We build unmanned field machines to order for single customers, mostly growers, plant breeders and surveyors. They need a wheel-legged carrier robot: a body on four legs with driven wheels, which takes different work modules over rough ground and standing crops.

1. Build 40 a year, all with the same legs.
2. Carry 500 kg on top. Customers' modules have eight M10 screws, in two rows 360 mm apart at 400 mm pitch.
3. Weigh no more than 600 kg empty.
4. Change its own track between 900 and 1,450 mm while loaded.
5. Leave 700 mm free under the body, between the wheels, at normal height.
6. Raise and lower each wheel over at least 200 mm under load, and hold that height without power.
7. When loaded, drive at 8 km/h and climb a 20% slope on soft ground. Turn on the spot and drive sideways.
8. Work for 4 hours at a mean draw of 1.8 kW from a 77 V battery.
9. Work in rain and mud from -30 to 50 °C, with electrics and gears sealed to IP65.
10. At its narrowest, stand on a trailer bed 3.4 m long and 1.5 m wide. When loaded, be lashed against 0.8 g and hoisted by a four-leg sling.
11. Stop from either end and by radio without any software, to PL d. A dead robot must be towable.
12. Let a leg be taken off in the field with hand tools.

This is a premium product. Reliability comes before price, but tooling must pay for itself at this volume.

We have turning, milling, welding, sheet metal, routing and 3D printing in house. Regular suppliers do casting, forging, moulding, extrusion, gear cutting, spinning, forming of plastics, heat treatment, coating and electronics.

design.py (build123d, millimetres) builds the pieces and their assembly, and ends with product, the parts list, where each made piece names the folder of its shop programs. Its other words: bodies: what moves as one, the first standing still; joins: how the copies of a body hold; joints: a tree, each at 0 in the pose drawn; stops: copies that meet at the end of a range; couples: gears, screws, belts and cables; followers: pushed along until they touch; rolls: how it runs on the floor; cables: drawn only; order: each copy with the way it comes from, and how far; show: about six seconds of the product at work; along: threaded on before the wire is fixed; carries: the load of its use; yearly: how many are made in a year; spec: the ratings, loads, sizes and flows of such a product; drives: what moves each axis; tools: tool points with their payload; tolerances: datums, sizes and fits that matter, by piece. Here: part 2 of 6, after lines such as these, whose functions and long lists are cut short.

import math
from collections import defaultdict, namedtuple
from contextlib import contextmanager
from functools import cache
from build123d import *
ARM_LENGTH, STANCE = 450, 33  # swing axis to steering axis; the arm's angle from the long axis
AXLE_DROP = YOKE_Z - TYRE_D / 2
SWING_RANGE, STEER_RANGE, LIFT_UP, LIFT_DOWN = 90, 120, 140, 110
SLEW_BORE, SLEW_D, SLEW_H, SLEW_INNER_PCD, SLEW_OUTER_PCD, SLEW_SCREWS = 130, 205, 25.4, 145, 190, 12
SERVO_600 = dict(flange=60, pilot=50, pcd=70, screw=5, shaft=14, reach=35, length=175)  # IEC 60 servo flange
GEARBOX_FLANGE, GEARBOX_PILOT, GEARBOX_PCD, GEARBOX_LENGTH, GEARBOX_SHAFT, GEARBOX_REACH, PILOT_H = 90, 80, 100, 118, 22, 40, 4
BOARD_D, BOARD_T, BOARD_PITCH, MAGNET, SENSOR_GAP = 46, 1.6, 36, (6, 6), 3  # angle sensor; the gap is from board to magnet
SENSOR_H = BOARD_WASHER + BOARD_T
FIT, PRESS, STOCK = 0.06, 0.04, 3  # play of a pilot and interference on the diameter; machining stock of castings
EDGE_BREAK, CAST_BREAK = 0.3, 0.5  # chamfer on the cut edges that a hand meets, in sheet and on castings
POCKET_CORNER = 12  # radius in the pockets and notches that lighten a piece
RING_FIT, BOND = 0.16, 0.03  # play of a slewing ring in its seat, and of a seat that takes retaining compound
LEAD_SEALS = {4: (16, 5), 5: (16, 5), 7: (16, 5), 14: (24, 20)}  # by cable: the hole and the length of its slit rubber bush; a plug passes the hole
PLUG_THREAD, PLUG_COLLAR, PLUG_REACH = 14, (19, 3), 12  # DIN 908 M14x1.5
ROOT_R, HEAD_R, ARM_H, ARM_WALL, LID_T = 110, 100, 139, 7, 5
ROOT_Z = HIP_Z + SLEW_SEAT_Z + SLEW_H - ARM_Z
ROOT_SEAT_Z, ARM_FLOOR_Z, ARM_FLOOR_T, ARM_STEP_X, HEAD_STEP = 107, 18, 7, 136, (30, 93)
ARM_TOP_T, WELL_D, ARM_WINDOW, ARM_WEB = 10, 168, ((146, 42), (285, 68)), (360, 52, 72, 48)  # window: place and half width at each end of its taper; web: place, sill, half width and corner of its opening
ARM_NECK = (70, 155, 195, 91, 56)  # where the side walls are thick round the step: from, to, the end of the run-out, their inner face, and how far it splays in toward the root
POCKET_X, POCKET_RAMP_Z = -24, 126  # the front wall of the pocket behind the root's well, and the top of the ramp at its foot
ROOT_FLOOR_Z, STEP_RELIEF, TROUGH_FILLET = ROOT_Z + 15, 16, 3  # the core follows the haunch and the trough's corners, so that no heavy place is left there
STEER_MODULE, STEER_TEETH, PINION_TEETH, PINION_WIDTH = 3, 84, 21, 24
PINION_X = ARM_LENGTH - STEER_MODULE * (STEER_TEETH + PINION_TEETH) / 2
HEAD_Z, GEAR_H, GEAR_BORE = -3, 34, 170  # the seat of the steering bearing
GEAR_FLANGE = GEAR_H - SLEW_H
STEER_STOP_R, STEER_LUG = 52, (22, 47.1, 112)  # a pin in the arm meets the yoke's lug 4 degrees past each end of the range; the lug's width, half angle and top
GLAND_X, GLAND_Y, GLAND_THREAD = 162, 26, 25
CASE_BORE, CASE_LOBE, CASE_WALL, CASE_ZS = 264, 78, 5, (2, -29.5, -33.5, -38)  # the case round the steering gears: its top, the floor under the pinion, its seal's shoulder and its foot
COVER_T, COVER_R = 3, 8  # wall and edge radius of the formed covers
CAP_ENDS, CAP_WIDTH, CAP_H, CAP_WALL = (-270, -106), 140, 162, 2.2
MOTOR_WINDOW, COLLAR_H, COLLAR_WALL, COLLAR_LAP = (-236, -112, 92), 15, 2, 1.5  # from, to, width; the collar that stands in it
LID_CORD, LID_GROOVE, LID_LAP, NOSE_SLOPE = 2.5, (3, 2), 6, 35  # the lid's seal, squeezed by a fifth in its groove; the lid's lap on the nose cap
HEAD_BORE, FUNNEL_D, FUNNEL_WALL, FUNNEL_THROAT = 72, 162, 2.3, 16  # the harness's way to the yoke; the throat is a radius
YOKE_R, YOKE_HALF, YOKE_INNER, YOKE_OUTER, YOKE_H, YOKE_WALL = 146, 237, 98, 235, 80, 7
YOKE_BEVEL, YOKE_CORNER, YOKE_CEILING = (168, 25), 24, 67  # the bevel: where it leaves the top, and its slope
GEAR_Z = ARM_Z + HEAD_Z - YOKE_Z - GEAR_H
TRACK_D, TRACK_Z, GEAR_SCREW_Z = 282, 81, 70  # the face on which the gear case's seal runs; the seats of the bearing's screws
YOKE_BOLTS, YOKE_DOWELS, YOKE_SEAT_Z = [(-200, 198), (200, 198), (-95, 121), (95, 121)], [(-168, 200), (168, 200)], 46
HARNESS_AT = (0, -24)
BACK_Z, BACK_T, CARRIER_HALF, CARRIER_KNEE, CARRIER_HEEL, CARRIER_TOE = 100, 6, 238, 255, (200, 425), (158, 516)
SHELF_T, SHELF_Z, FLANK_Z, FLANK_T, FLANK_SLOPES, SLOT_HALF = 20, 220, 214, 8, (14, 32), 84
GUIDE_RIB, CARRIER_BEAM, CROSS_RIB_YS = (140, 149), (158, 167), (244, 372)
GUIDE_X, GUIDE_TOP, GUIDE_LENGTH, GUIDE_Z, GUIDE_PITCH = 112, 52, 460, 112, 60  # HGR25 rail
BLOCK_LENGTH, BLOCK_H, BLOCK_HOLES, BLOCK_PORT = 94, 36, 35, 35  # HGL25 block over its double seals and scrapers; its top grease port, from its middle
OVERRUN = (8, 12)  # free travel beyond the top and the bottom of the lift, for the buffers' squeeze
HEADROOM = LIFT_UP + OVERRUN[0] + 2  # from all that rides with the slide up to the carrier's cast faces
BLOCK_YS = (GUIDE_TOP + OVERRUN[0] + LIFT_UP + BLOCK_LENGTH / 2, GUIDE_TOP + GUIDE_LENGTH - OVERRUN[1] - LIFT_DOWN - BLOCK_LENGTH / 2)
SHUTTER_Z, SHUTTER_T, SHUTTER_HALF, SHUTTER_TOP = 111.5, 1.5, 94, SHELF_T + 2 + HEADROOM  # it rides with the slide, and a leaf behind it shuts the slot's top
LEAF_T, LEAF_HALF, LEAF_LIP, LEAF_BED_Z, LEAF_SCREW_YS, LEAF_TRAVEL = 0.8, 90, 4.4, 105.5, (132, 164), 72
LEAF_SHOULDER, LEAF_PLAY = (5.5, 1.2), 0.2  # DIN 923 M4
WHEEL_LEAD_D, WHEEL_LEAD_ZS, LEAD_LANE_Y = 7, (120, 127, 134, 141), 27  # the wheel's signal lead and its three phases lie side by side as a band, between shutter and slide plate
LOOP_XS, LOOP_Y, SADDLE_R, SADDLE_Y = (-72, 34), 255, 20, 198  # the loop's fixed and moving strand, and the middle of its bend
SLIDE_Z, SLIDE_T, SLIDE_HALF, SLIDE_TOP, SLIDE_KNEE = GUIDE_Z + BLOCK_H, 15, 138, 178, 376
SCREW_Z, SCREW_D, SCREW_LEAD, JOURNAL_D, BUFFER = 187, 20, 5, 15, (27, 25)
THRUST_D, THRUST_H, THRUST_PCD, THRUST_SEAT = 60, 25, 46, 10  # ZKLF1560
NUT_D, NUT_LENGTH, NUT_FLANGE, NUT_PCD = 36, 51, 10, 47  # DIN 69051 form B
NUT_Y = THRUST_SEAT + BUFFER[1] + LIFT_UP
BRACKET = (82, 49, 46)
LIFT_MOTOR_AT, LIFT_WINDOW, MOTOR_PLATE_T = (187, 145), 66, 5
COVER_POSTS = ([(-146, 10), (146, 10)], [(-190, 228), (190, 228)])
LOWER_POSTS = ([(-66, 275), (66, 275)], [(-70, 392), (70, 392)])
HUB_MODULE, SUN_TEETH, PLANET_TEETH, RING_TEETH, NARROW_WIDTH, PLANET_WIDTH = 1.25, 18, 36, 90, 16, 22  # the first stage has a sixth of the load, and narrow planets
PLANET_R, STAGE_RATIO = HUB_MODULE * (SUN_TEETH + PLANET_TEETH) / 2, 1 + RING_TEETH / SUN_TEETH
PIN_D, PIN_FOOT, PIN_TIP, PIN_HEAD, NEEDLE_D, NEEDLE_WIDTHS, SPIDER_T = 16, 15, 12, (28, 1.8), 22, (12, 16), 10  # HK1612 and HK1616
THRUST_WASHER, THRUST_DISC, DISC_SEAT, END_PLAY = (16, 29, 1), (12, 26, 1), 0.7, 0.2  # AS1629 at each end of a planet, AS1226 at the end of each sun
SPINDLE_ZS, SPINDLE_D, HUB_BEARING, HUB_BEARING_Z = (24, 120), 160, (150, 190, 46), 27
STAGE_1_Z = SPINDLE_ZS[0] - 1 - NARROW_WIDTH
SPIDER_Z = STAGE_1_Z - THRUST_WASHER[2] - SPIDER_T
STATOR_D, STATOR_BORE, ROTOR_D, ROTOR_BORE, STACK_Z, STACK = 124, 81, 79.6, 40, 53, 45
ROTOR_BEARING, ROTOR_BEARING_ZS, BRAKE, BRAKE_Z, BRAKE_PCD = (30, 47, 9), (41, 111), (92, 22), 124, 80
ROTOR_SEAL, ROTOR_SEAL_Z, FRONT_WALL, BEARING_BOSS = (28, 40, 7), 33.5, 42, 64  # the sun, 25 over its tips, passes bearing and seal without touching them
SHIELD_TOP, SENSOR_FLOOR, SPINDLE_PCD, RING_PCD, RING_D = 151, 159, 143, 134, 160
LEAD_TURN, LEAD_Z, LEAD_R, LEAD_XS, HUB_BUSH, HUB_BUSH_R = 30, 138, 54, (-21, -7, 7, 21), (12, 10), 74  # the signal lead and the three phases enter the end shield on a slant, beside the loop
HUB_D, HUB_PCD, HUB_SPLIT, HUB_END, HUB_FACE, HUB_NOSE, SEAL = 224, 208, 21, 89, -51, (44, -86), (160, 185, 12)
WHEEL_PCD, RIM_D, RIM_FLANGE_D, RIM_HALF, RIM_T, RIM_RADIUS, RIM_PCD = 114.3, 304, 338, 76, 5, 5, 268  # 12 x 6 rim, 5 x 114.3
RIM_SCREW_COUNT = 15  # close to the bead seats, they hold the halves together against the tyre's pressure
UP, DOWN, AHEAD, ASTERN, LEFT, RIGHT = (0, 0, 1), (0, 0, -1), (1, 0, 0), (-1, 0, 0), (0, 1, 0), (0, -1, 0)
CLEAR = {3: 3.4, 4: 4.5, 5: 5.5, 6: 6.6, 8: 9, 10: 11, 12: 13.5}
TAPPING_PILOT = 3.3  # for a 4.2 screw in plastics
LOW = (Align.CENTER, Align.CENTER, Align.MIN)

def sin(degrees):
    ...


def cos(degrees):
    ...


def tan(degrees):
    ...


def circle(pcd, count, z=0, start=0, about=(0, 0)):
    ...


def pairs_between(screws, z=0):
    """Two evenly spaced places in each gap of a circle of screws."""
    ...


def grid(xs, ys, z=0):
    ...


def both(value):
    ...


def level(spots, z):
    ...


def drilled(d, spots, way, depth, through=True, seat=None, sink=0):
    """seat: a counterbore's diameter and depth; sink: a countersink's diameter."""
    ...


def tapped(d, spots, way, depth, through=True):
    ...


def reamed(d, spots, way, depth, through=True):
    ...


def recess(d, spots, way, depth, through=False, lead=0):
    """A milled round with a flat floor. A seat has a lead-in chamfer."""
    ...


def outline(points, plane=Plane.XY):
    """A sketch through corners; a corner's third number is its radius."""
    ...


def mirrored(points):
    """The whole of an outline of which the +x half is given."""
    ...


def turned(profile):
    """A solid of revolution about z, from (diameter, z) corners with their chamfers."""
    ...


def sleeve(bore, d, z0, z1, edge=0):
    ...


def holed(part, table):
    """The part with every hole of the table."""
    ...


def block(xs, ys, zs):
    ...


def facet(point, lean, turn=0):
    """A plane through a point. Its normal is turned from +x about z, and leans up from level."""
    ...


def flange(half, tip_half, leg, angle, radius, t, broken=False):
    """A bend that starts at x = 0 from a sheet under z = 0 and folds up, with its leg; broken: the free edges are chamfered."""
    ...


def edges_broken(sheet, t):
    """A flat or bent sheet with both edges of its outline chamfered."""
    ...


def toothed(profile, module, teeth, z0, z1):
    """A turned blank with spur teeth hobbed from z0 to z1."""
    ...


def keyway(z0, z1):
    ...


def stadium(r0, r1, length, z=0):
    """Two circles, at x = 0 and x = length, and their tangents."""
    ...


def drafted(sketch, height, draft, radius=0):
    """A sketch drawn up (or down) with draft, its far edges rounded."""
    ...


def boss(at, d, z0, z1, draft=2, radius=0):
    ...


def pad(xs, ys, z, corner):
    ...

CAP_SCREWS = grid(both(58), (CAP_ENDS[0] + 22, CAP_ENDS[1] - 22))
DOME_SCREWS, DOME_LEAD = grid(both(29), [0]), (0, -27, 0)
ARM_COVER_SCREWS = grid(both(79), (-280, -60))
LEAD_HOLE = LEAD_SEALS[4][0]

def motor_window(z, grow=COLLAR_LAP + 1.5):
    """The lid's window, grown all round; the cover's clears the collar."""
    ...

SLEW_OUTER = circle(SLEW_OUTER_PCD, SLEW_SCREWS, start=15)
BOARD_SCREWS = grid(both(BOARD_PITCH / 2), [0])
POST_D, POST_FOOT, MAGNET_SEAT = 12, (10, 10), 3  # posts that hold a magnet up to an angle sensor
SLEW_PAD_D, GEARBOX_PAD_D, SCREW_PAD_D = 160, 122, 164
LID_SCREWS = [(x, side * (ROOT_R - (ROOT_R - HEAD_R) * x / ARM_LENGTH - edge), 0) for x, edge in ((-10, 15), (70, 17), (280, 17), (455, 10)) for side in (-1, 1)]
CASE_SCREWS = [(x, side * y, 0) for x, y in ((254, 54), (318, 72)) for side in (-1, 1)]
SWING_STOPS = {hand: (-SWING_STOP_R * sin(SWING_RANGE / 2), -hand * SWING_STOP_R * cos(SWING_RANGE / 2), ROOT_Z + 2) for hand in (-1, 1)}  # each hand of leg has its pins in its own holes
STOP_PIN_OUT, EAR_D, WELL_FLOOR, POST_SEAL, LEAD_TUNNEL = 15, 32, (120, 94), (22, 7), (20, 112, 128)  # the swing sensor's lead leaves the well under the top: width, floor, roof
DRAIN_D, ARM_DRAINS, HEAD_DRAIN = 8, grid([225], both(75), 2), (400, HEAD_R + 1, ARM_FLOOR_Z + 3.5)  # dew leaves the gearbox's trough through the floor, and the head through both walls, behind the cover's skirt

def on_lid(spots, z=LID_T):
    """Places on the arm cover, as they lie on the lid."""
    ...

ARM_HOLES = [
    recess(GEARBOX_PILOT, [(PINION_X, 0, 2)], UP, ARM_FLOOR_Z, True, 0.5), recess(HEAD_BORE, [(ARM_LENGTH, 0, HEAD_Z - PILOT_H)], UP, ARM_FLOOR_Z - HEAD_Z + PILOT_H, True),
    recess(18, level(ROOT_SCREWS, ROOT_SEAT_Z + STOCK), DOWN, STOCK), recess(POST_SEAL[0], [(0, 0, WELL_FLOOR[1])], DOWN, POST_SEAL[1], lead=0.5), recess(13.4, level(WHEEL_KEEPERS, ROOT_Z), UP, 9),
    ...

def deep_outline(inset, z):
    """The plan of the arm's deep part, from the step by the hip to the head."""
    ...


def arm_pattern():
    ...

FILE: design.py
def arm_window(z):
    """It opens into the head's well, and narrows toward the neck, where the top beside it takes the arm's twist."""
    (start, narrow), (knee, wide) = ARM_WINDOW
    half = [(ARM_LENGTH, wide), (knee, wide, 200), (start, narrow, 26)]
    return outline([*half, *((x, -y, *corner) for x, y, *corner in reversed(half))], Plane.XY.offset(z))


def arm_core():
    """The room in the box girder, with its openings in the top: a well over each ring of screws, and the motor's window."""
    top, ceiling = ARM_H + STOCK, ARM_H - ARM_TOP_T
    with BuildPart() as root:
        add(drafted(stadium(ROOT_R - ARM_WALL, HEAD_R - ARM_WALL, ARM_LENGTH, ceiling), ROOT_FLOOR_Z - ceiling, 1.2, 5))
        split(bisect_by=Plane((WELL_D / 2 + 14, 0, 0), z_dir=AHEAD))
    with BuildPart() as rear:
        add(boss((0, 0), 2 * (ROOT_R - ARM_WALL), top, ROOT_Z + 12, 1.2, 4))
        split(bisect_by=Plane((POCKET_X, 0, 0), z_dir=ASTERN))
        split(bisect_by=facet((POCKET_X, 0, POCKET_RAMP_Z), 45, 180))
        add(boss((0, 0), WELL_D - 2, ROOT_Z, ROOT_SEAT_Z + STOCK, 1), mode=Mode.SUBTRACT)
        add([boss(at, EAR_D + 26, ROOT_Z, top + 1, 1.5) for at in SWING_STOPS.values()], mode=Mode.SUBTRACT)
    with BuildPart() as head:
        add(drafted(deep_outline(ARM_WALL + 0.2, top), -ARM_TOP_T - 10, 1.2))
        split(bisect_by=Plane((ARM_LENGTH + HEAD_STEP[0] - 4, 0, 0), z_dir=AHEAD))
        add(boss((ARM_LENGTH, 0), WELL_D, top, ceiling - 1, 1.2))
    with BuildPart() as web:
        extrude(Plane.YZ.offset(ARM_WEB[0]) * pad(both(ROOT_R), (0, ceiling), 0, 1), 4, both=True)
        extrude(Plane.YZ.offset(ARM_WEB[0]) * pad(both(ARM_WEB[2]), (ARM_WEB[1], top + ARM_WEB[3]), 0, ARM_WEB[3]), 4, both=True, mode=Mode.SUBTRACT)
    with BuildPart() as part:
        add(drafted(deep_outline(ARM_WALL + 0.6, ceiling), 2 + ARM_FLOOR_T - ceiling, 1.2, TROUGH_FILLET))
        add([root.part, rear.part, head.part, drafted(arm_window(top), -ARM_TOP_T - STOCK - 1, 2), boss((0, 0), WELL_D, top, ROOT_SEAT_Z + STOCK, 1.2),
             boss((0, 0), WELL_FLOOR[0], ROOT_SEAT_Z + STOCK + 1, WELL_FLOOR[1], 5, 4)])
        for x, d in ((PINION_X, GEARBOX_PAD_D), (ARM_LENGTH, SCREW_PAD_D)):
            add(boss((x, 0), d, 1 + ARM_FLOOR_T, ARM_FLOOR_Z + STOCK), mode=Mode.SUBTRACT)
        add(block((ARM_WEB[0], 2 * ARM_LENGTH), both(ROOT_R), (0, ARM_FLOOR_Z - 1)), mode=Mode.SUBTRACT)
        add(web.part, mode=Mode.SUBTRACT)
        extrude(Plane.YZ.offset(WELL_D / 2 - 8) * pad(both(LEAD_TUNNEL[0] / 2), LEAD_TUNNEL[1:], 0, 7), 30, dir=AHEAD)
        start, end, run_out, inner, splayed = ARM_NECK
        near, far = (ARM_STEP_X + ARM_WALL + x for x in both(STEP_RELIEF))
        extrude(outline([(near, ROOT_FLOOR_Z), (far, ROOT_FLOOR_Z), (far, ROOT_FLOOR_Z - 2 * STEP_RELIEF)], Plane.XZ), inner, both=True)
        for side in (-1, 1):
            neck = outline([(start, side * ROOT_R), (start, side * splayed), (end, side * inner), (run_out, side * (ROOT_R - ARM_WALL)), (run_out, side * ROOT_R)], Plane.XY.offset(ceiling))
            extrude(neck, ceiling - ROOT_Z + 42, dir=DOWN, mode=Mode.SUBTRACT)
    return part.part


def round_spigot(d, z, way, out):
    """What is milled away about a spigot that stands PILOT_H from the face at z."""
    far = z + way * (PILOT_H + STOCK + 1)
    return turned([(d - FIT, z), (out, z), (out, far), (0, far), (0, z + way * PILOT_H), (d - FIT, z + way * PILOT_H, 0.5)])


def lid_seal_line(z, grow=0):
    """Its edge is the middle of the arm's rim."""
    return stadium(ROOT_R - ARM_WALL / 2 + grow, HEAD_R - ARM_WALL / 2 + grow, ARM_LENGTH, z)


def lid_groove():
    with BuildSketch(Plane.XY.offset(ARM_H)) as sketch:
        add(lid_seal_line(0, LID_GROOVE[0] / 2))
        add(lid_seal_line(0, -LID_GROOVE[0] / 2), mode=Mode.SUBTRACT)
    return sketch.sketch


def make_arm():
    with BuildPart() as part:
        add(arm_pattern())
        add(arm_core(), mode=Mode.SUBTRACT)
        split(bisect_by=Plane.XY.offset(ARM_H), keep=Keep.BOTTOM)
        add(block((ARM_LENGTH + HEAD_STEP[0], 2 * ARM_LENGTH), both(ROOT_R), (HEAD_STEP[1], ARM_H)), mode=Mode.SUBTRACT)
        add(round_spigot(SLEW_BORE, ROOT_Z, -1, SLEW_PAD_D + 4), mode=Mode.SUBTRACT)
        with Locations((ARM_LENGTH, 0, 0)):
            add(round_spigot(SLEW_BORE, HEAD_Z, -1, SLEW_PAD_D + 4), mode=Mode.SUBTRACT)
        extrude(lid_groove(), LID_GROOVE[1], dir=DOWN, mode=Mode.SUBTRACT)
        for x, d in ((PINION_X, GEARBOX_PAD_D), (ARM_LENGTH, SCREW_PAD_D)):
            with Locations((x, 0, ARM_FLOOR_Z)):
                Cylinder(d / 2 + 1, STOCK + 1, align=LOW, mode=Mode.SUBTRACT)
    return holed(part.part, ARM_HOLES)


LID_GLANDS = grid([GLAND_X], both(GLAND_Y), LID_T)
LID_BOARD_SCREWS = grid((0, ARM_LENGTH), both(BOARD_PITCH / 2), LID_T)
ARM_LID_HOLES = [recess(10, on_lid(CAP_SCREWS + DOME_SCREWS), DOWN, 3.8),  # blind, for the heads under the cover
                 drilled(CLEAR[5], level(LID_SCREWS, LID_T), DOWN, LID_T, sink=11.2), drilled(LEAD_HOLE, on_lid([DOME_LEAD]), DOWN, LID_T),
                 tapped(3, LID_BOARD_SCREWS, DOWN, LID_T), tapped(GLAND_THREAD, LID_GLANDS, DOWN, LID_T)]


def arm_lid_blank():
    with BuildSketch() as sketch:
        add(stadium(ROOT_R + 2, HEAD_R + 2, ARM_LENGTH))
        with Locations((ARM_LENGTH + HEAD_STEP[0] + LID_LAP, 0)):
            Rectangle(ARM_LENGTH, 4 * ROOT_R, align=(Align.MIN, Align.CENTER), mode=Mode.SUBTRACT)
        add(pad([ARM_LENGTH + y for y in MOTOR_WINDOW[:2]], both(MOTOR_WINDOW[2] / 2), 0, 7), mode=Mode.SUBTRACT)
        with Locations(*on_lid(ARM_COVER_SCREWS, 0)):
            Circle(3, mode=Mode.SUBTRACT)
    return sketch.sketch


def make_arm_lid():
    """It shuts the arm on a rubber cord; each screw through it takes sealant."""
    with BuildPart() as part:
        extrude(arm_lid_blank(), LID_T, dir=UP)
    return holed(edges_broken(part.part, LID_T), ARM_LID_HOLES)


def make_motor_collar():
    """Sealed into the lid's window, it stands up through the cover into the cap, and turns aside the water that creeps over the lid"""
    with BuildPart() as part:
        extrude(motor_window(0, COLLAR_LAP), COLLAR_H, dir=UP)
        extrude(motor_window(0, -0.3), LID_T, dir=DOWN)
        extrude(motor_window(COLLAR_H, -COLLAR_WALL), COLLAR_H + LID_T, dir=DOWN, mode=Mode.SUBTRACT)
    return part.part


NOSE_ROOF = Pos(ARM_LENGTH + HEAD_STEP[0] + LID_LAP, 0, ARM_H - 0.6) * Rot(0, NOSE_SLOPE, 0)  # a bead of sealant fills the gap under the lid
NOSE_ARCH = (154, 15, 5)  # the harness's coil winds in and out under the cross wall: the arch's width, height and corner


def make_nose_cap():
    """Bedded in sealant, it shuts the step in the arm's head against the tyre's spray; an arched cross wall on two solid feet ties its sides. Its roof is z = 0"""
    (step_x, step_z), roof, top = HEAD_STEP, Plane(NOSE_ROOF), NOSE_ROOF.position.Z
    width, height, corner = NOSE_ARCH
    with BuildPart() as room:
        with Locations((ARM_LENGTH, 0, step_z)):
            Cylinder(HEAD_R - 5, top - step_z - COVER_T, align=LOW)
        split(bisect_by=roof.offset(-CAP_WALL), keep=Keep.BOTTOM)
        add(block((ARM_LENGTH + step_x + CAP_WALL, 2 * ARM_LENGTH), both(width / 2), (step_z, top)), mode=Mode.INTERSECT)
    with BuildPart() as cap:
        with Locations((ARM_LENGTH, 0, step_z)):
            Cylinder(HEAD_R - 1, top - step_z, align=LOW)
        split(bisect_by=roof, keep=Keep.BOTTOM)
        add(room.part, mode=Mode.SUBTRACT)
        split(bisect_by=Plane.YZ.offset(ARM_LENGTH + step_x))
        extrude(Plane.YZ.offset(ARM_LENGTH + step_x) * pad(both(width / 2), (step_z - height, step_z + height), 0, corner), CAP_WALL + 1, both=True, mode=Mode.SUBTRACT)
    with BuildPart() as part:
        with Locations(NOSE_ROOF.inverse()):
            add(cap.part)
    return part.part


def make_harness_funnel():
    """It lines the head's bore with a round throat and a round lip, and its cone carries the harness's coil. Its shoulder, z = 0, lies on the arm's floor"""
    spigot, rim, foot = HEAD_BORE / 2 - 0.2, FUNNEL_D / 2, HEAD_Z - PILOT_H - ARM_FLOOR_Z - 1
    bore, shoulder = spigot - FUNNEL_WALL, spigot + 2.5
    top = rim - shoulder + 2.3
    with BuildPart() as part:
        revolve(outline([(bore, foot, 2), (spigot, foot), (spigot, 0), (shoulder, 0), (shoulder, 1.5), (rim, top - 0.8), (rim, top), (bore + top, top), (bore, 0, FUNNEL_THROAT)], Plane.XZ), Axis.Z)
    return part.part


# The steering gears
PINION_BORE, PINION_SEAT = GEARBOX_SHAFT + BOND, 4  # it slides on, and retaining compound keeps the key from hammering; the depth of the end washer's seat
PINION_H = GEARBOX_REACH - PILOT_H + 1 + PINION_SEAT
PINION = [(PINION_BORE, PINION_SEAT), (29, PINION_SEAT), (29, 0, 0.5), (STEER_MODULE * (PINION_TEETH + 2), 0), (STEER_MODULE * (PINION_TEETH + 2), PINION_WIDTH), (40, PINION_WIDTH), (40, PINION_H, 1),
          (PINION_BORE, PINION_H, 0.5)]
GEAR_HUB_H = 11
STEERING_GEAR = [(GEAR_BORE, 0, 0.5), (218, 0, 1), (218, GEAR_HUB_H - 5), (228, GEAR_HUB_H), (STEER_MODULE * (STEER_TEETH + 2), GEAR_HUB_H), (STEER_MODULE * (STEER_TEETH + 2), GEAR_H),
                 (229, GEAR_H, 0.5), (229, GEAR_FLANGE + 9), (SLEW_D + RING_FIT, GEAR_FLANGE + 9, 1), (SLEW_D + RING_FIT, GEAR_FLANGE), (GEAR_BORE, GEAR_FLANGE, 0.5)]
STEERING_GEAR_HOLES = [drilled(CLEAR[8], SLEW_OUTER, UP, GEAR_FLANGE), drilled(14, pairs_between(SLEW_OUTER), UP, GEAR_FLANGE)]  # those between the screws lighten it


def make_pinion():
    with BuildPart() as part:
        add(toothed(PINION, STEER_MODULE, PINION_TEETH, 0, PINION_WIDTH))
        add(keyway(0, PINION_H), mode=Mode.SUBTRACT)
    return part.part


def make_steering_gear():
    return holed(toothed(STEERING_GEAR, STEER_MODULE, STEER_TEETH, GEAR_HUB_H, GEAR_H), STEERING_GEAR_HOLES)


CASE_T, CASE_D, V_RING = 3, 268, 6  # the top; the collar; the seal's radial depth
CASE_MOUTHS = ((ARM_LENGTH, SLEW_PAD_D + 8), (PINION_X, CASE_LOBE - 6))
NIPPLE_REACH = 9
NIPPLE_AT = (PINION_X - CASE_LOBE / 2 - NIPPLE_REACH - 0.5, 0, -16)
GEAR_CASE_HOLES = [drilled(CLEAR[5], level(CASE_SCREWS, CASE_ZS[0]), DOWN, CASE_T), tapped(6, [NIPPLE_AT], AHEAD, NIPPLE_REACH + 2)]


def gear_case_outline(grow, z):
    with BuildSketch(Plane.XY.offset(z)) as sketch:
        with Locations((ARM_LENGTH, 0)):
            Circle(CASE_BORE / 2 + grow)
        with Locations((PINION_X + CASE_LOBE / 2, 0)):
            SlotCenterToCenter(CASE_LOBE, CASE_LOBE + 2 * grow)
    return sketch.sketch


def gear_case_pattern():
    top, foot = CASE_ZS[0] + STOCK, CASE_ZS[-1]
    (near, near_y, _), (far, far_y, _) = CASE_SCREWS[1::2]
    ears = outline([(near - 12, -near_y - 8, 8), (far + 40, -far_y - 25), (far + 40, far_y + 25), (near - 12, near_y + 8, 8)], Plane.XY.offset(top))
    with BuildPart() as part:
        add([drafted(gear_case_outline(CASE_WALL, top), foot - top, 1.1), drafted(ears, -STOCK - CASE_T, 2)])
        add(drafted(pad((NIPPLE_AT[0] - 0.4, PINION_X), both(9), top, 3), NIPPLE_AT[2] - 9 - top, 1.1))
    return part.part


def gear_case_core(past=0):
    """The room for both gears, with a dimple under the pinion's screw; past: how far it stands out at each mouth."""
    top, floor, _, foot = CASE_ZS
    ceiling = top - CASE_T
    with BuildPart() as part:
        add([drafted(gear_case_outline(0, ceiling), floor - ceiling, 1.1), boss((ARM_LENGTH, 0), CASE_BORE, ceiling, foot - past, 1.1), boss((PINION_X, 0), 20, floor + 1, floor - 3, 5)])
        add([boss((x, 0), d, ceiling - 1, top + STOCK + past) for x, d in CASE_MOUTHS])
    return part.part


def make_gear_case():
    """Holds the grease of the steering gears. Its top is bedded in sealant under the arm, and the V-ring on its collar runs on the yoke"""
    top, _, shoulder, foot = CASE_ZS
    with BuildPart() as part:
        add(gear_case_pattern())
        add(gear_case_core(1), mode=Mode.SUBTRACT)
        split(bisect_by=Plane.XY.offset(top), keep=Keep.BOTTOM)
        with Locations((ARM_LENGTH, 0, 0)):
            add(turned(sleeve(CASE_D, CASE_D + 4 * V_RING, foot, shoulder)), mode=Mode.SUBTRACT)
    return holed(part.part, GEAR_CASE_HOLES)


# ================================================================ yoke: z up from its underside, y outward
GEAR_PAD_D, YOKE_LID_T, LUG_BOSS_D = 220, 1.5, 2 * STEER_STOP_R + STEER_LUG[0] + 8
YOKE_LID_SCREWS = [(0, 11 - YOKE_R, 0), *grid(both(202), [70])]
LID_BOSS_D, LID_BOSS_TURNS = 21, (-90, -148, -32)  # each screw's boss runs squarely into the wall, so that the core has no thin fin of sand
YOKE_DRAINS = grid(both(41), [-41])  # from the cup inside the slewing ring, and on through the lid

YOKE_HOLES = [drilled(CLEAR[12], level(YOKE_BOLTS, YOKE_H), DOWN, YOKE_H, seat=(20, YOKE_H - YOKE_SEAT_Z)), recess(21, level(SLEW_OUTER, YOKE_CEILING - 2), UP, GEAR_SCREW_Z - YOKE_CEILING + 2),
              drilled(CLEAR[8], level(SLEW_OUTER, GEAR_Z), DOWN, GEAR_Z - GEAR_SCREW_Z),
              reamed(POST_FOOT[0], [(0, 0, GEAR_Z + PILOT_H)], DOWN, GEAR_Z + PILOT_H - YOKE_CEILING), drilled(LEAD_SEALS[14][0], level([HARNESS_AT], GEAR_Z + PILOT_H), DOWN, GEAR_Z + PILOT_H - YOKE_CEILING),
              reamed(8.1, level(YOKE_DOWELS, 0), UP, 13, False), tapped(5, YOKE_LID_SCREWS, UP, 12.5, False), drilled(DRAIN_D, level(YOKE_DRAINS, GEAR_Z + PILOT_H), DOWN, PILOT_H + 7)]


def yoke_outline(inset, z):
    """A round end about the steering axis, which widens to the carrier."""
    r, half, outer = YOKE_R - inset, YOKE_HALF - inset, YOKE_OUTER - inset
    knee = (half, YOKE_INNER + 0.4 * inset)
    touch = math.degrees(math.atan2(knee[1], knee[0]) - math.acos(r / math.hypot(*knee)))
    corner = YOKE_CORNER - 0.6 * inset
    right = [(r * cos(touch), r * sin(touch)), knee, (half, outer - corner), (half - corner, outer)]
    with BuildSketch(Plane.XY.offset(z)) as sketch:
        with BuildLine():
            Polyline(*mirrored(right))
            ThreePointArc((-right[0][0], right[0][1]), (0, -r), right[0])
        make_face()
        fillet([v for v in sketch.vertices() if v.Y > 0], 18 - inset)
    return sketch.sketch


def yoke_bevel(inset=0):
    return facet((0, YOKE_BEVEL[0], YOKE_H), 90 - YOKE_BEVEL[1], 90).offset(-inset)


def yoke_top(y):
    return YOKE_H - max(0, y - YOKE_BEVEL[0]) * tan(YOKE_BEVEL[1])


def yoke_pattern():
    with BuildPart() as part:
        add(drafted(yoke_outline(0, -STOCK), YOKE_H + STOCK, 1.2))
        split(bisect_by=yoke_bevel(), keep=Keep.BOTTOM)
        fillet(part.edges().filter_by(lambda edge: edge.bounding_box().min.Z > 0), 3)
        add([boss((0, 0), d, YOKE_H - 1, z + STOCK) for d, z in ((TRACK_D, TRACK_Z - 1), (GEAR_PAD_D, GEAR_Z + PILOT_H), (LUG_BOSS_D, STEER_LUG[2]))])
    return part.part


def yoke_core():
    with BuildPart() as part:
        add(drafted(yoke_outline(YOKE_WALL, -STOCK), YOKE_H - YOKE_WALL + STOCK, 1.2, 5))
        split(bisect_by=yoke_bevel(YOKE_WALL), keep=Keep.BOTTOM)
        add(boss((0, 0), GEAR_PAD_D, YOKE_H, YOKE_CEILING), mode=Mode.SUBTRACT)
        revolve(outline([(42, YOKE_CEILING - 1), (79, YOKE_CEILING - 1), (77, GEAR_Z - 6, 4), (44, GEAR_Z - 6, 4)], Plane.XZ), Axis.Z)
        for side in (-1, 1):
            (outer_x, outer_y), (inner_x, inner_y) = YOKE_BOLTS[1], YOKE_BOLTS[3]
            corner = pad(sorted((side * (YOKE_DOWELS[1][0] - 11), side * (YOKE_HALF + 20))), (outer_y - 15, YOKE_OUTER + 20), YOKE_H, 12)
            add(drafted(corner, -YOKE_H - 2 * STOCK, 1.5), mode=Mode.SUBTRACT)
            rib_x = side * (inner_x + 20)
            add(drafted(pad(sorted((side * (inner_x - 16), side * (inner_x + 31))), (inner_y - 16, inner_y + 16), YOKE_H, 15), -YOKE_H - 2 * STOCK, 1.5), mode=Mode.SUBTRACT)
            rib = pad((rib_x - 5, rib_x + 5), (-YOKE_R, inner_y), YOKE_H, 3)
            add(drafted(rib, -YOKE_H + 34, 1.5), mode=Mode.SUBTRACT)
            knee = outline([(20, YOKE_H), (76, 33), (inner_y - 12, 3), (inner_y, 3), (inner_y, YOKE_H)], Plane.YZ.offset(rib_x))
            extrude(knee, 8, both=True, mode=Mode.SUBTRACT)
        for screw_at, turn in zip(YOKE_LID_SCREWS, LID_BOSS_TURNS):
            add(drafted(Pos(screw_at) * Rot(0, 0, turn) * stadium(LID_BOSS_D / 2, LID_BOSS_D / 2, LID_BOSS_D, YOKE_H), -YOKE_H - 2 * STOCK, 1.5), mode=Mode.SUBTRACT)
    return part.part


def steering_lug():
    width, half, _ = STEER_LUG
    ends = lambda r: [(r * sin(a), r * cos(a)) for a in (-half, 0, half)]
    inner, outer = ends(STEER_STOP_R - width / 2), ends(STEER_STOP_R + width / 2)
    with BuildSketch(Plane.XY.offset(GEAR_Z + PILOT_H)) as sketch:
        with BuildLine():
            ThreePointArc(*inner)
            Line(inner[2], outer[2])
            ThreePointArc(*outer[::-1])
            Line(outer[0], inner[0])
        make_face()
        fillet(sketch.vertices(), 2)
    return sketch.sketch


def make_yoke():
    with BuildPart() as part:
        add(yoke_pattern())
        add(yoke_core(), mode=Mode.SUBTRACT)
        split(bisect_by=Plane.XY)
        add(round_spigot(GEAR_BORE, GEAR_Z, 1, GEAR_PAD_D + 4), mode=Mode.SUBTRACT)
        add([turned(sleeve(0, GEAR_BORE, GEAR_Z + PILOT_H, STEER_LUG[2] + STOCK)), turned(sleeve(GEAR_PAD_D + 2, TRACK_D + 2, TRACK_Z, GEAR_Z))], mode=Mode.SUBTRACT)
        extrude(steering_lug(), STEER_LUG[2] - GEAR_Z - PILOT_H, dir=UP)
        for z in (0, TRACK_Z):
            chamfer(part.faces().filter_by(Plane.XY).filter_by_position(Axis.Z, z - 0.1, z + 0.1).sort_by(SortBy.AREA)[-1].outer_wire().edges(), CAST_BREAK)
    with BuildPart() as bored:
        add(holed(part.part, YOKE_HOLES))
        chamfer([bored.edges().sort_by_distance((x, y, yoke_top(y)))[0] for x, y in YOKE_BOLTS], EDGE_BREAK)
    return bored.part


def yoke_lid_blank():
    with BuildSketch() as sketch:
        add(yoke_outline(1, 0))
        with Locations((0, BACK_Z - 2)):
            Rectangle(4 * YOKE_HALF, YOKE_OUTER, align=(Align.CENTER, Align.MIN), mode=Mode.SUBTRACT)
        for spots, d in ((YOKE_LID_SCREWS, CLEAR[5]), (YOKE_DRAINS, DRAIN_D)):
            with Locations(*spots):
                Circle(d / 2, mode=Mode.SUBTRACT)
    return sketch.sketch


def plate(sketch, t, table=()):
    with BuildPart() as part:
        extrude(sketch, t, dir=UP)
    return holed(part.part, table)


def make_yoke_lid():  # with it off, a hand reaches the lift's belt and its tension screws
    return edges_broken(plate(yoke_lid_blank(), YOKE_LID_T), YOKE_LID_T)


# ================================================================ carrier and lift: x ahead, y down from the yoke, z outward
GUIDE_WIDTH, GUIDE_H, BLOCK_WIDTH, GUIDE_SCREW_SEAT = 23, 22, 48, 6.5
GUIDE_SCREWS = [GUIDE_LENGTH / 2 + (k - 3.5) * GUIDE_PITCH for k in range(8)]
CARRIER_GUIDE_SCREWS = grid(both(GUIDE_X), [GUIDE_TOP + y for y in GUIDE_SCREWS], BACK_Z)
LEG_DRIVER, LEG_DRIVER_AT = (60, 116, 72), (-LIFT_MOTOR_AT[0], 143)
LEG_DRIVER_SCREWS = grid([0], both(LEG_DRIVER[1] / 2 + 8))
MOTOR_PLATE_SCREWS = grid([-50], both(19))
THRUST_SCREWS = circle(THRUST_PCD, 3, start=-90)
CARRIER_DRAINS = [(0, 35, BACK_Z), *grid(both(184), [CROSS_RIB_YS[1] - 14], BACK_Z)]  # they also hold the casting, at three points, while the rails' seats are cut
GUIDE_PAD, GUIDE_EDGE = (GUIDE_X - 15, GUIDE_X + 30), GUIDE_X + GUIDE_WIDTH / 2  # each rail is pressed against a shoulder, and both are milled in one holding
LEAF_SCREWS, LEAD_GUIDE_TOP, LEAD_GUIDE_ARM = grid([0], LEAF_SCREW_YS, LEAF_BED_Z), LEAD_LANE_Y + WHEEL_LEAD_D / 2, 15
LEAD_GUIDE_SCREWS = grid((-134, -106), [LEAD_GUIDE_TOP + LEAD_GUIDE_ARM / 2], BACK_Z)
SLOT_TOP = AXLE_DROP - SPINDLE_D / 2 - HEADROOM  # the crown of the spindle's slot


def on_shelf(spots, about=(0, 0), y=0):
    """Places in the yoke's plan, as they lie on the carrier."""
    return [(about[0] + p[0], y, about[1] + p[1]) for p in spots]


CARRIER_HOLES = [
    drilled(CLEAR[6], CARRIER_DRAINS, UP, BACK_T), tapped(12, on_shelf(YOKE_BOLTS), LEFT, SHELF_T + 2), reamed(8, on_shelf(YOKE_DOWELS), LEFT, 13, False),
    recess(THRUST_D, [(0, 0, SCREW_Z)], LEFT, THRUST_SEAT, lead=0.5), recess(32, [(0, THRUST_SEAT, SCREW_Z)], LEFT, SHELF_T + 2 - THRUST_SEAT, True),
    tapped(6, on_shelf(THRUST_SCREWS, (0, SCREW_Z), THRUST_SEAT), LEFT, SHELF_T + 2 - THRUST_SEAT), tapped(6, on_shelf(MOTOR_PLATE_SCREWS, LIFT_MOTOR_AT), LEFT, 13, False),
    recess(11, CARRIER_GUIDE_SCREWS, UP, GUIDE_SCREW_SEAT), drilled(CLEAR[6], level(CARRIER_GUIDE_SCREWS, BACK_Z + GUIDE_SCREW_SEAT), UP, GUIDE_Z - BACK_Z - GUIDE_SCREW_SEAT),
    tapped(6, level(COVER_POSTS[1], BACK_Z), UP, BACK_T), tapped(4, level(LEAF_SCREWS, BACK_Z), UP, LEAF_BED_Z - BACK_Z), drilled(CLEAR[4], LEAD_GUIDE_SCREWS, UP, BACK_T),
    tapped(5, [(LEG_DRIVER_AT[0] + x, LEG_DRIVER_AT[1] + y, BACK_Z) for x, y, _ in LEG_DRIVER_SCREWS], UP, BACK_T), tapped(6, level(COVER_POSTS[0], SHELF_Z), DOWN, 12, False)]


def carrier_outline(inset, top, z):
    return outline(mirrored([(CARRIER_HALF - inset, top, 6), (CARRIER_HALF - inset, CARRIER_KNEE, 30), (CARRIER_HEEL[0] - inset, CARRIER_HEEL[1] - 0.3 * inset, 20),
                             (CARRIER_TOE[0] - 4.2 * inset, CARRIER_TOE[1] + 3 * inset, 10)]), Plane.XY.offset(z))


def leaf_bed(inset=0):
    """The back is milled flat where the shutter's leaf slides."""
    return pad(both(LEAF_HALF + 3 - inset), (LEAF_SCREW_YS[0] - LEAF_TRAVEL - 14 + inset, LEAF_END + 12 - inset), LEAF_BED_Z, 10.2)


def carrier_pattern():
    """Beside each rail, a deep beam and two cross ribs hand the wheel's moment to the flank: 55 MPa at 0.4 g to the side."""
    top, floor = -STOCK - 3, BACK_Z + BACK_T
    rib = lambda side, xs, ys, z: drafted(pad(sorted(side * x for x in xs), ys, floor - 1, 3), z - floor + 1, 1.1)
    with BuildPart() as flanks:
        add(drafted(carrier_outline(0, top, BACK_Z), FLANK_Z - BACK_Z, 1.1))
        add(drafted(carrier_outline(FLANK_T, SHELF_T, FLANK_Z + 1), floor - FLANK_Z - 1, 1.1, 4), mode=Mode.SUBTRACT)
        for side in (-1, 1):
            add([rib(side, CARRIER_BEAM, (CROSS_RIB_YS[0] - 4, CARRIER_TOE[1] - 8), FLANK_Z), rib(side, (CARRIER_BEAM[0] + 2, CARRIER_BEAM[1] + 13), (CARRIER_HEEL[1] + 18, CARRIER_HEEL[1] + 40), FLANK_Z)])
            add([rib(side, (CARRIER_BEAM[0] + 1, CARRIER_HALF - 4 - max(0, y - CARRIER_KNEE) * tan(13)), (y - 4, y + 4), FLANK_Z - 15) for y in CROSS_RIB_YS])
        split(bisect_by=facet((0, CARRIER_KNEE - 15, FLANK_Z), 90 - FLANK_SLOPES[0], 90), keep=Keep.BOTTOM)
        split(bisect_by=facet((0, CARRIER_TOE[1], GUIDE_Z + 14), 90 - FLANK_SLOPES[1], 90), keep=Keep.BOTTOM)
    with BuildPart() as part:
        add([flanks.part, drafted(leaf_bed(0.3), 2, 2)])
        add(drafted(pad(both(CARRIER_HALF - 3), (top + 0.2, SHELF_T + 1.5), floor - 1, 4), SHELF_Z - floor + 1, 1.1))
        for side in (-1, 1):
            add(rib(side, GUIDE_PAD, (GUIDE_TOP - 4, CARRIER_TOE[1] - 2), GUIDE_Z + STOCK))
            add(rib(side, GUIDE_RIB, (GUIDE_TOP - 3, CROSS_RIB_YS[0] + 3), SLIDE_Z - 2).split(facet((0, GUIDE_TOP - 3, GUIDE_Z), 70, -90), Keep.BOTTOM))
            add([rib(side, (GUIDE_RIB[0] + 0.5, CARRIER_BEAM[1] - 1), (y - 3.8, y + 3.8), SLIDE_Z - 3) for y in (*CROSS_RIB_YS, CARRIER_HEEL[1] + 20)])
            add(rib(side, (GUIDE_RIB[0] - 1, CARRIER_BEAM[0] + 3), (CROSS_RIB_YS[0] - 3, CARRIER_TOE[1] - 5), GUIDE_Z + 2))
            haunch = [(LIFT_MOTOR_AT[0] + LIFT_WINDOW / 2 + 1, SHELF_T - 6), (CARRIER_HALF - 5, SHELF_T - 6), (CARRIER_HALF - 5, 190), (LIFT_MOTOR_AT[0] + LIFT_WINDOW / 2 + 1, 45)]
            add(drafted(outline([(side * x, y) for x, y in haunch[::side]], Plane.XY.offset(floor - 1)), FLANK_Z - floor, 1.1))
            split(bisect_by=facet((side * (CARRIER_HALF - 19), 0, SHELF_Z), 45, 90 - 90 * side), keep=Keep.BOTTOM)
        slot = pad(both(SLOT_HALF), (SLOT_TOP, AXLE_DROP + 2 * SLOT_HALF), BACK_Z, SLOT_HALF - 1)
        add(drafted(slot, 20, -2), mode=Mode.SUBTRACT)
    return part.part


def lift_window(side):
    """The shelf's opening for the lift motor on one side, and for the harness on the other."""
    return pad([side * LIFT_MOTOR_AT[0] + x for x in both(LIFT_WINDOW / 2)], [LIFT_MOTOR_AT[1] + y for y in both(LIFT_WINDOW / 2 - 1)], 0, 7)


def rail_seat(side):
    return pad(sorted((side * (GUIDE_EDGE - 38), side * GUIDE_EDGE)), (GUIDE_TOP - 12, CARRIER_TOE[1] + 16), GUIDE_Z, 10.2)


def make_carrier():
    with BuildPart() as part:
        add(carrier_pattern())
        split(bisect_by=Plane((0, 0, 0), z_dir=LEFT))
        extrude(leaf_bed(), STOCK, dir=UP, mode=Mode.SUBTRACT)
        for side in (-1, 1):
            extrude(rail_seat(side), STOCK + 1, dir=UP, mode=Mode.SUBTRACT)
            extrude(Plane.XZ * lift_window(side), SHELF_T + 6, dir=LEFT, mode=Mode.SUBTRACT)
    return holed(part.part, CARRIER_HOLES)


# The slide plate, about the axle
BLOCK_SCREWS = grid(both(BLOCK_HOLES / 2), both(BLOCK_HOLES / 2))
SLIDE_BLOCK_SCREWS = [(x + u, y + v - AXLE_DROP, SLIDE_T) for x in both(GUIDE_X) for y in BLOCK_YS for u, v, _ in BLOCK_SCREWS]
BRACKET_SCREWS = [(x, z) for x in both(31) for z in (-10, 10 - BRACKET[2])]
SLIDE_BRACKET_SCREWS = [(x, NUT_Y + NUT_FLANGE - z - AXLE_DROP, 0) for x, z in BRACKET_SCREWS]
SPINDLE_SCREWS, RELEASE_PLUGS = circle(SPINDLE_PCD, 6, start=LEAD_TURN), circle(BRAKE_PCD, 2, SLIDE_T, LEAD_TURN)  # a plug lies over each release screw of the brake; the upper one vents the motor
GREASE_WAY = 2.5
SLIDE_NECK, SLIDE_POCKET, SLIDE_WEB = 80, (56, (-232, -140)), 4  # half width above the blocks; half width and ends of a pocket that lies above the spindle's load path, and its floor
BLOCK_NIPPLES = grid(both(GUIDE_X), [y - BLOCK_PORT - AXLE_DROP for y in BLOCK_YS], SLIDE_T)  # each block is greased through the plate, so the two on a rail need no room between them
SADDLE_X = LOOP_XS[1] + WHEEL_LEAD_D / 2 + SADDLE_R
SADDLE_SCREWS = [(SADDLE_X, 210, SLIDE_Z), (SADDLE_X - 5, 284, SLIDE_Z)]
SHUTTER_POST_Y = SLIDE_TOP + 7
SHUTTER_POSTS = [*grid(both(SADDLE_X), [SHUTTER_POST_Y - AXLE_DROP]), *grid(both(SHUTTER_HALF - 6), [-24])]
SLIDE_PLATE_HOLES = [
    recess(SPINDLE_D, [(0, 0, 0)], UP, SHIELD_TOP - SLIDE_Z, lead=0.5), recess(BOARD_D + 10, [(0, 0, SHIELD_TOP - SLIDE_Z)], UP, SENSOR_FLOOR - SHIELD_TOP),
    tapped(8, SLIDE_BRACKET_SCREWS, UP, SLIDE_T), drilled(CLEAR[8], level(SPINDLE_SCREWS, SHIELD_TOP - SLIDE_Z), UP, SLIDE_Z + SLIDE_T - SHIELD_TOP),
    drilled(CLEAR[6], level(SLIDE_BLOCK_SCREWS, 0), UP, SLIDE_T), tapped(6, [(x, y - AXLE_DROP, 0) for spots in LOWER_POSTS for x, y in spots], UP, SLIDE_T),
    tapped(3, level(BOARD_SCREWS, SENSOR_FLOOR - SLIDE_Z), UP, SLIDE_Z + SLIDE_T - SENSOR_FLOOR), tapped(4, SHUTTER_POSTS, UP, SLIDE_T),
    tapped(PLUG_THREAD, RELEASE_PLUGS, DOWN, SLIDE_Z + SLIDE_T - SHIELD_TOP), tapped(6, BLOCK_NIPPLES, DOWN, 8, False), drilled(GREASE_WAY, BLOCK_NIPPLES, DOWN, SLIDE_T),
    drilled(CLEAR[4], [(x, y - AXLE_DROP, 0) for x, y, _ in SADDLE_SCREWS], UP, SLIDE_T)]


def slide_outline():
    """Its shoulders end with the upper blocks."""
    shoulder = BLOCK_YS[0] - BLOCK_LENGTH / 2 - AXLE_DROP
    return outline(mirrored([(SLIDE_NECK, SLIDE_TOP - AXLE_DROP, 8), (SLIDE_NECK, shoulder, POCKET_CORNER), (SLIDE_HALF, shoulder, 12), (SLIDE_HALF, SLIDE_KNEE - AXLE_DROP, 30), (76, 86, 72)]))


def slide_pocket():
    return pad(both(SLIDE_POCKET[0]), SLIDE_POCKET[1], SLIDE_WEB, POCKET_CORNER)


def make_slide_plate():
    with BuildPart() as part:
        extrude(slide_outline(), SLIDE_T, dir=UP)
        extrude(slide_pocket(), SLIDE_T, dir=UP, mode=Mode.SUBTRACT)
    return holed(part.part, SLIDE_PLATE_HOLES)


def shutter_blank():
    with BuildSketch() as sketch:
        add(outline(mirrored([(SHUTTER_HALF, SHUTTER_TOP - AXLE_DROP, 8), (SHUTTER_HALF, SHUTTER_HALF - 2, SHUTTER_HALF - 4)])))
        Circle(SPINDLE_D / 2 + 0.5, mode=Mode.SUBTRACT)
        with Locations(*SHUTTER_POSTS):
            Circle(CLEAR[4] / 2, mode=Mode.SUBTRACT)
    return sketch.sketch


def make_slot_shutter():  # keeps the tyre's spray off the rails, the ball screw and the cable loop
    return edges_broken(plate(shutter_blank(), SHUTTER_T), SHUTTER_T)


# The leaf hangs on two shoulder screws and laps the shutter by 30 with the wheel let down. The rising spindle lifts it by its lip; its weight lets it down,
# and should it freeze fast, the heads of the shutter's upper screws draw the lip down at the end of the stroke
LEAF_END, LEAF_TONGUE = SHUTTER_POST_Y + LIFT_DOWN + OVERRUN[1] + 5, 14
LEAF_FLAT, LEAF_LEG = LEAF_END - 2 * LEAF_T, LEAF_LIP - 2 * LEAF_T


def leaf_blank():
    """The flat above the lip."""
    top = LEAF_SCREW_YS[0] - 10
    with BuildSketch() as sketch:
        add(outline(mirrored([(LEAF_TONGUE, top, 8), (LEAF_TONGUE, SLOT_TOP - 24, 12), (50, SLOT_TOP - 14, 30), (LEAF_HALF, SLOT_TOP + 24, 20), (LEAF_HALF, LEAF_FLAT)])))
        with Locations((0, (sum(LEAF_SCREW_YS) + LEAF_TRAVEL) / 2)):
            SlotOverall(LEAF_SCREW_YS[1] - LEAF_SCREW_YS[0] + LEAF_TRAVEL + LEAF_SHOULDER[0], LEAF_SHOULDER[0] + 0.3, rotation=90, mode=Mode.SUBTRACT)
    return sketch.sketch


def make_shutter_leaf():
    with BuildPart() as part:
        extrude(leaf_blank(), LEAF_T, dir=UP)
        with Locations(Plane((0, LEAF_FLAT, LEAF_T), x_dir=LEFT, z_dir=UP).location):
            add(flange(LEAF_HALF, LEAF_HALF, LEAF_LEG, 90, LEAF_T, LEAF_T))
    return part.part


# The wheel's leads hang in a loop of R53, 7.5 of their diameters, from a guide on the carrier to a saddle on the slide, and are tied to both.
# Its bend moves half as far as the slide, and stays 10 off the end shield with the wheel drawn up
BAND_ZS, GUIDE_WALL, TIE = (WHEEL_LEAD_ZS[0] - WHEEL_LEAD_D / 2, WHEEL_LEAD_ZS[-1] + WHEEL_LEAD_D / 2), 9.5, (4.8, 1.2)
BAND_WIDTH, LEAD_GUIDE_X, LEAD_GUIDE_END, SADDLE_END = BAND_ZS[1] - BAND_ZS[0], LOOP_XS[0] - WHEEL_LEAD_D / 2, 290, LOOP_Y + LIFT_UP / 2
GUIDE_TIES = [Pos(LEAD_GUIDE_X, y, BAND_ZS[0]) for y in (70, LOOP_Y - LIFT_UP / 2 - 5)]
SADDLE_TIES = [Pos(SADDLE_X - SADDLE_R, SADDLE_Y, BAND_ZS[0]) * Rot(0, 0, 180), Pos(SADDLE_X + SADDLE_R, 258, BAND_ZS[0])]
TIE_TURNED = Pos(WHEEL_LEAD_D + TIE[1] - GUIDE_WALL, 0, 0) * Rot(0, 0, 180)  # with its head behind the wall


def tie_groove():
    """In the back of a wall whose face, at x = 0, carries the leads."""
    return block((-GUIDE_WALL - 1, TIE[1] - GUIDE_WALL), both(TIE[0] / 2 + 1.3), (0, BAND_WIDTH))


def make_lead_guide():
    """Its tail keeps the fixed strand off the guide blocks, and tapers where they come up beside it."""
    start, under, back = -GUIDE_PAD[1], LEAD_GUIDE_TOP + LEAD_GUIDE_ARM, LEAD_GUIDE_X - GUIDE_WALL
    with BuildPart() as part:
        extrude(outline([(start, LEAD_GUIDE_TOP, 3), (LEAD_GUIDE_X, LEAD_GUIDE_TOP, SADDLE_R), (LEAD_GUIDE_X, LEAD_GUIDE_END, 2), (LEAD_GUIDE_X - 4, LEAD_GUIDE_END), (back, LEAD_GUIDE_END - 30),
                         (back, under, 10), (start, under, 3)], Plane.XY.offset(BAND_ZS[0])), BAND_WIDTH, dir=UP)
        extrude(pad((start, -SHUTTER_HALF - 4), (LEAD_GUIDE_TOP, under), BAND_ZS[0], 3), BAND_ZS[0] - BACK_Z - BACK_T, dir=DOWN)
        with Locations(*GUIDE_TIES):
            add(tie_groove(), mode=Mode.SUBTRACT)
    return holed(part.part, [recess(TAPPING_PILOT, level(LEAD_GUIDE_SCREWS, BACK_Z + BACK_T), UP, 22)])


def make_lead_saddle():
    """It stands on two feet, so that the ties pass under it; a spacer of the shutter goes through its crown."""
    left, right = (SADDLE_X + x for x in both(SADDLE_R))
    (_, upper, _), (_, lower, _) = SADDLE_SCREWS
    with BuildPart() as part:
        with BuildSketch(Plane.XY.offset(BAND_ZS[0])):
            add(outline([(left, SADDLE_Y), (right, SADDLE_Y), (right, lower - 6, 12), (left + 4, SADDLE_END), (left, SADDLE_END, 2)]))
            with Locations((SADDLE_X, SADDLE_Y)):
                Circle(SADDLE_R)
            with Locations((SADDLE_X, SHUTTER_POST_Y)):
                Circle(4.75, mode=Mode.SUBTRACT)
            for ys in ((SADDLE_Y - 4, upper - 7), (upper + 7, lower - 12)):
                add(pad((left + GUIDE_WALL, right - GUIDE_WALL), ys, 0, 1), mode=Mode.SUBTRACT)
        extrude(amount=BAND_WIDTH)
        with Locations(*level(SADDLE_SCREWS, BAND_ZS[1])):
            Box(24, 12, SLIDE_Z - BAND_ZS[1], align=LOW)
        with Locations(*SADDLE_TIES):
            add(tie_groove(), mode=Mode.SUBTRACT)
    return holed(part.part, [recess(TAPPING_PILOT, SADDLE_SCREWS, DOWN, 14)])


# The nut bracket, about the screw's axis, with its top at z = 0
NUT_SCREWS = circle(NUT_PCD, 4, start=45)  # four of the six holes: the load presses the flange onto the bracket
BRACKET_BACK, BRACKET_SEAT = SLIDE_Z + SLIDE_T - SCREW_Z, 3.5
NUT_BRACKET_HOLES = [recess(NUT_D + 0.1, [(0, 0, 0)], DOWN, BRACKET[2], True, 0.5), tapped(6, NUT_SCREWS, DOWN, 12, False),
                     drilled(CLEAR[8], [(x, BRACKET_BACK + BRACKET[1], z) for x, z in BRACKET_SCREWS], RIGHT, BRACKET[1], seat=(14, BRACKET_SEAT))]  # from the front, so that no head stands in the loop's way


def bracket_outline():
    return pad(both(BRACKET[0] / 2), (BRACKET_BACK, BRACKET_BACK + BRACKET[1]), 0, 3)


def make_nut_bracket():
    with BuildPart() as part:
        extrude(bracket_outline(), BRACKET[2], dir=DOWN)
    return holed(part.part, NUT_BRACKET_HOLES)


LIFT_MOTOR_SCREWS = circle(SERVO_600["pcd"], 4, start=45)


def motor_plate_blank():
    with BuildSketch() as sketch:
        add(pad((-62, 38), both(34), 0, 5))
        Circle(SERVO_600["pilot"] / 2 + 0.2, mode=Mode.SUBTRACT)
        with Locations(*LIFT_MOTOR_SCREWS):
            Circle(CLEAR[5] / 2, mode=Mode.SUBTRACT)
        with Locations(*MOTOR_PLATE_SCREWS):
            SlotOverall(CLEAR[6] + 4, CLEAR[6], mode=Mode.SUBTRACT)  # to tension the belt
    return sketch.sketch


def make_motor_plate():
    return plate(motor_plate_blank(), MOTOR_PLATE_T)


# ================================================================ wheel drive
RING_SCREWS, HUB_SCREWS, WHEEL_BOLTS, RIM_SCREWS = circle(RING_PCD, 12), circle(HUB_PCD, 6), circle(WHEEL_PCD, 5), circle(RIM_PCD, RIM_SCREW_COUNT, start=180 / RIM_SCREW_COUNT)
PLANETS, BRAKE_SCREWS, RELEASE_SCREWS = circle(2 * PLANET_R, 3), circle(BRAKE_PCD, 3, start=90), circle(BRAKE_PCD, 2)
HUB_BEARING_END, BOSS_TOP = HUB_BEARING_Z + HUB_BEARING[2], ROTOR_BEARING_ZS[0] + ROTOR_BEARING[2]
SHIELD_PILOT, WINDING_ROOM = 126, 118
SPINDLE = [(34, SPINDLE_ZS[0], 0.5), (HUB_BEARING[0] - BOND, SPINDLE_ZS[0], 1), (HUB_BEARING[0] - BOND, HUB_BEARING_END), (SPINDLE_D, HUB_BEARING_END, 1), (SPINDLE_D, SPINDLE_ZS[1], 0.5),
           (SHIELD_PILOT, SPINDLE_ZS[1], 0.5), (SHIELD_PILOT, STACK_Z + STACK + 4), (STATOR_D + FIT, STACK_Z + STACK + 2), (STATOR_D + FIT, STACK_Z), (WINDING_ROOM, STACK_Z), (WINDING_ROOM, BOSS_TOP),
           (ROTOR_BEARING[1] + BOND, BOSS_TOP, 0.5), (ROTOR_BEARING[1] + BOND, ROTOR_BEARING_ZS[0]), (ROTOR_SEAL[1], ROTOR_BEARING_ZS[0], 1), (ROTOR_SEAL[1], ROTOR_SEAL_Z), (34, ROTOR_SEAL_Z)]
SPINDLE_HOLES = [tapped(6, level(RING_SCREWS, SPINDLE_ZS[0]), UP, 13, False), tapped(8, level(SPINDLE_SCREWS, SPINDLE_ZS[1]), DOWN, 19, False)]


def make_spindle():
    """The front bearing's boss reaches in under the stator's end turns."""
    with BuildPart() as part:
        add(turned(SPINDLE))
        add(turned(sleeve(BEARING_BOSS, WINDING_ROOM, FRONT_WALL, BOSS_TOP)), mode=Mode.SUBTRACT)
    return holed(part.part, SPINDLE_HOLES)


SHIELD_Z, SHIELD_RECESS = ROTOR_BEARING_ZS[1], 122
END_SHIELD = [(ROTOR_BEARING[1], SHIELD_Z, 0.5), (SHIELD_PILOT - FIT, SHIELD_Z, 0.5), (SHIELD_PILOT - FIT, SPINDLE_ZS[1]), (SPINDLE_D - FIT, SPINDLE_ZS[1], 0.5), (SPINDLE_D - FIT, SHIELD_TOP, 0.5),
              (SHIELD_RECESS, SHIELD_TOP, 0.5), (SHIELD_RECESS, BRAKE_Z), (43, BRAKE_Z), (43, SHIELD_Z + ROTOR_BEARING[2] + 0.3), (ROTOR_BEARING[1], SHIELD_Z + ROTOR_BEARING[2] + 0.3)]
WINDING_LEADS = [(x, -math.sqrt(LEAD_R ** 2 - x * x), BRAKE_Z) for x in LEAD_XS]
END_SHIELD_HOLES = [drilled(CLEAR[8], circle(SPINDLE_PCD, len(SPINDLE_SCREWS), SHIELD_TOP), DOWN, SHIELD_TOP - SPINDLE_ZS[1]), tapped(5, level(BRAKE_SCREWS, BRAKE_Z), DOWN, BRAKE_Z - SHIELD_Z),
                    drilled(8, WINDING_LEADS, DOWN, BRAKE_Z - SHIELD_Z, sink=9), drilled(HUB_BUSH[0], grid(LEAD_XS, [-SPINDLE_D / 2], LEAD_Z), LEFT, SPINDLE_D / 2 - LEAD_R)]


def make_end_shield():
    return holed(turned(END_SHIELD), END_SHIELD_HOLES)


SUN_D, SUN_NECK, BRAKE_BORE = HUB_MODULE * (SUN_TEETH + 2), 19, 15
BRAKE_KEY, BRAKE_KEY_Z, KEY_SUNK = (5, 14), BRAKE_Z + 11, 3  # DIN 6885 A on a 15 shaft: width and length; its middle; its depth in the shaft
SUN_END, LAND_Z, SHAFT_END = STAGE_1_Z + NARROW_WIDTH - 2.5, ROTOR_SEAL_Z - 0.5, SENSOR_FLOOR - SENSOR_H - SENSOR_GAP - (MAGNET[1] - MAGNET_SEAT)

JOURNAL, DISC_RISE = ROTOR_BEARING[0] + 0.01, THRUST_DISC[2] - DISC_SEAT + END_PLAY  # k5; from the face that holds a thrust disc to its sun
ROTOR_END, ROTOR_SHOULDER = SPIDER_Z + SPIDER_T + DISC_RISE, 34
ROTOR_SHAFT = [(0, ROTOR_END), (SUN_D, ROTOR_END), (SUN_D, SUN_END), (SUN_NECK, SUN_END), (SUN_NECK, LAND_Z), (ROTOR_SEAL[0], LAND_Z, 1), (ROTOR_SEAL[0], ROTOR_BEARING_ZS[0]),
               (JOURNAL, ROTOR_BEARING_ZS[0], 0.5), (JOURNAL, BOSS_TOP), (ROTOR_SHOULDER, BOSS_TOP), (ROTOR_SHOULDER, BOSS_TOP + 1), (44, BOSS_TOP + 1, 0.5), (44, STACK_Z),
               (ROTOR_BORE - FIT, STACK_Z), (ROTOR_BORE - FIT, STACK_Z + STACK, 0.5), (ROTOR_SHOULDER, STACK_Z + STACK), (ROTOR_SHOULDER, SHIELD_Z), (JOURNAL, SHIELD_Z), (JOURNAL, BRAKE_Z, 0.5),
               (BRAKE_BORE + 0.02, BRAKE_Z), (BRAKE_BORE + 0.02, SHAFT_END - 6, 0.5), (POST_D, SHAFT_END - 6), (POST_D, SHAFT_END, 0.5),
               (MAGNET[0] + 0.1, SHAFT_END), (MAGNET[0] + 0.1, SHAFT_END - MAGNET_SEAT), (0, SHAFT_END - MAGNET_SEAT)]


def brake_keyway():
    width, length = BRAKE_KEY
    with BuildSketch(Plane((BRAKE_BORE / 2 - KEY_SUNK, 0, BRAKE_KEY_Z), x_dir=UP, z_dir=AHEAD)) as sketch:
        SlotOverall(length, width)
    return sketch.sketch


def make_brake_key():
    """As it lies in the rotor shaft."""
    with BuildPart() as part:
        extrude(brake_keyway(), BRAKE_KEY[0], dir=AHEAD)
    return part.part


def make_rotor_shaft():
    with BuildPart() as part:
        add(toothed(ROTOR_SHAFT, HUB_MODULE, SUN_TEETH, ROTOR_END, SUN_END))
        add(make_brake_key(), mode=Mode.SUBTRACT)
    return part.part
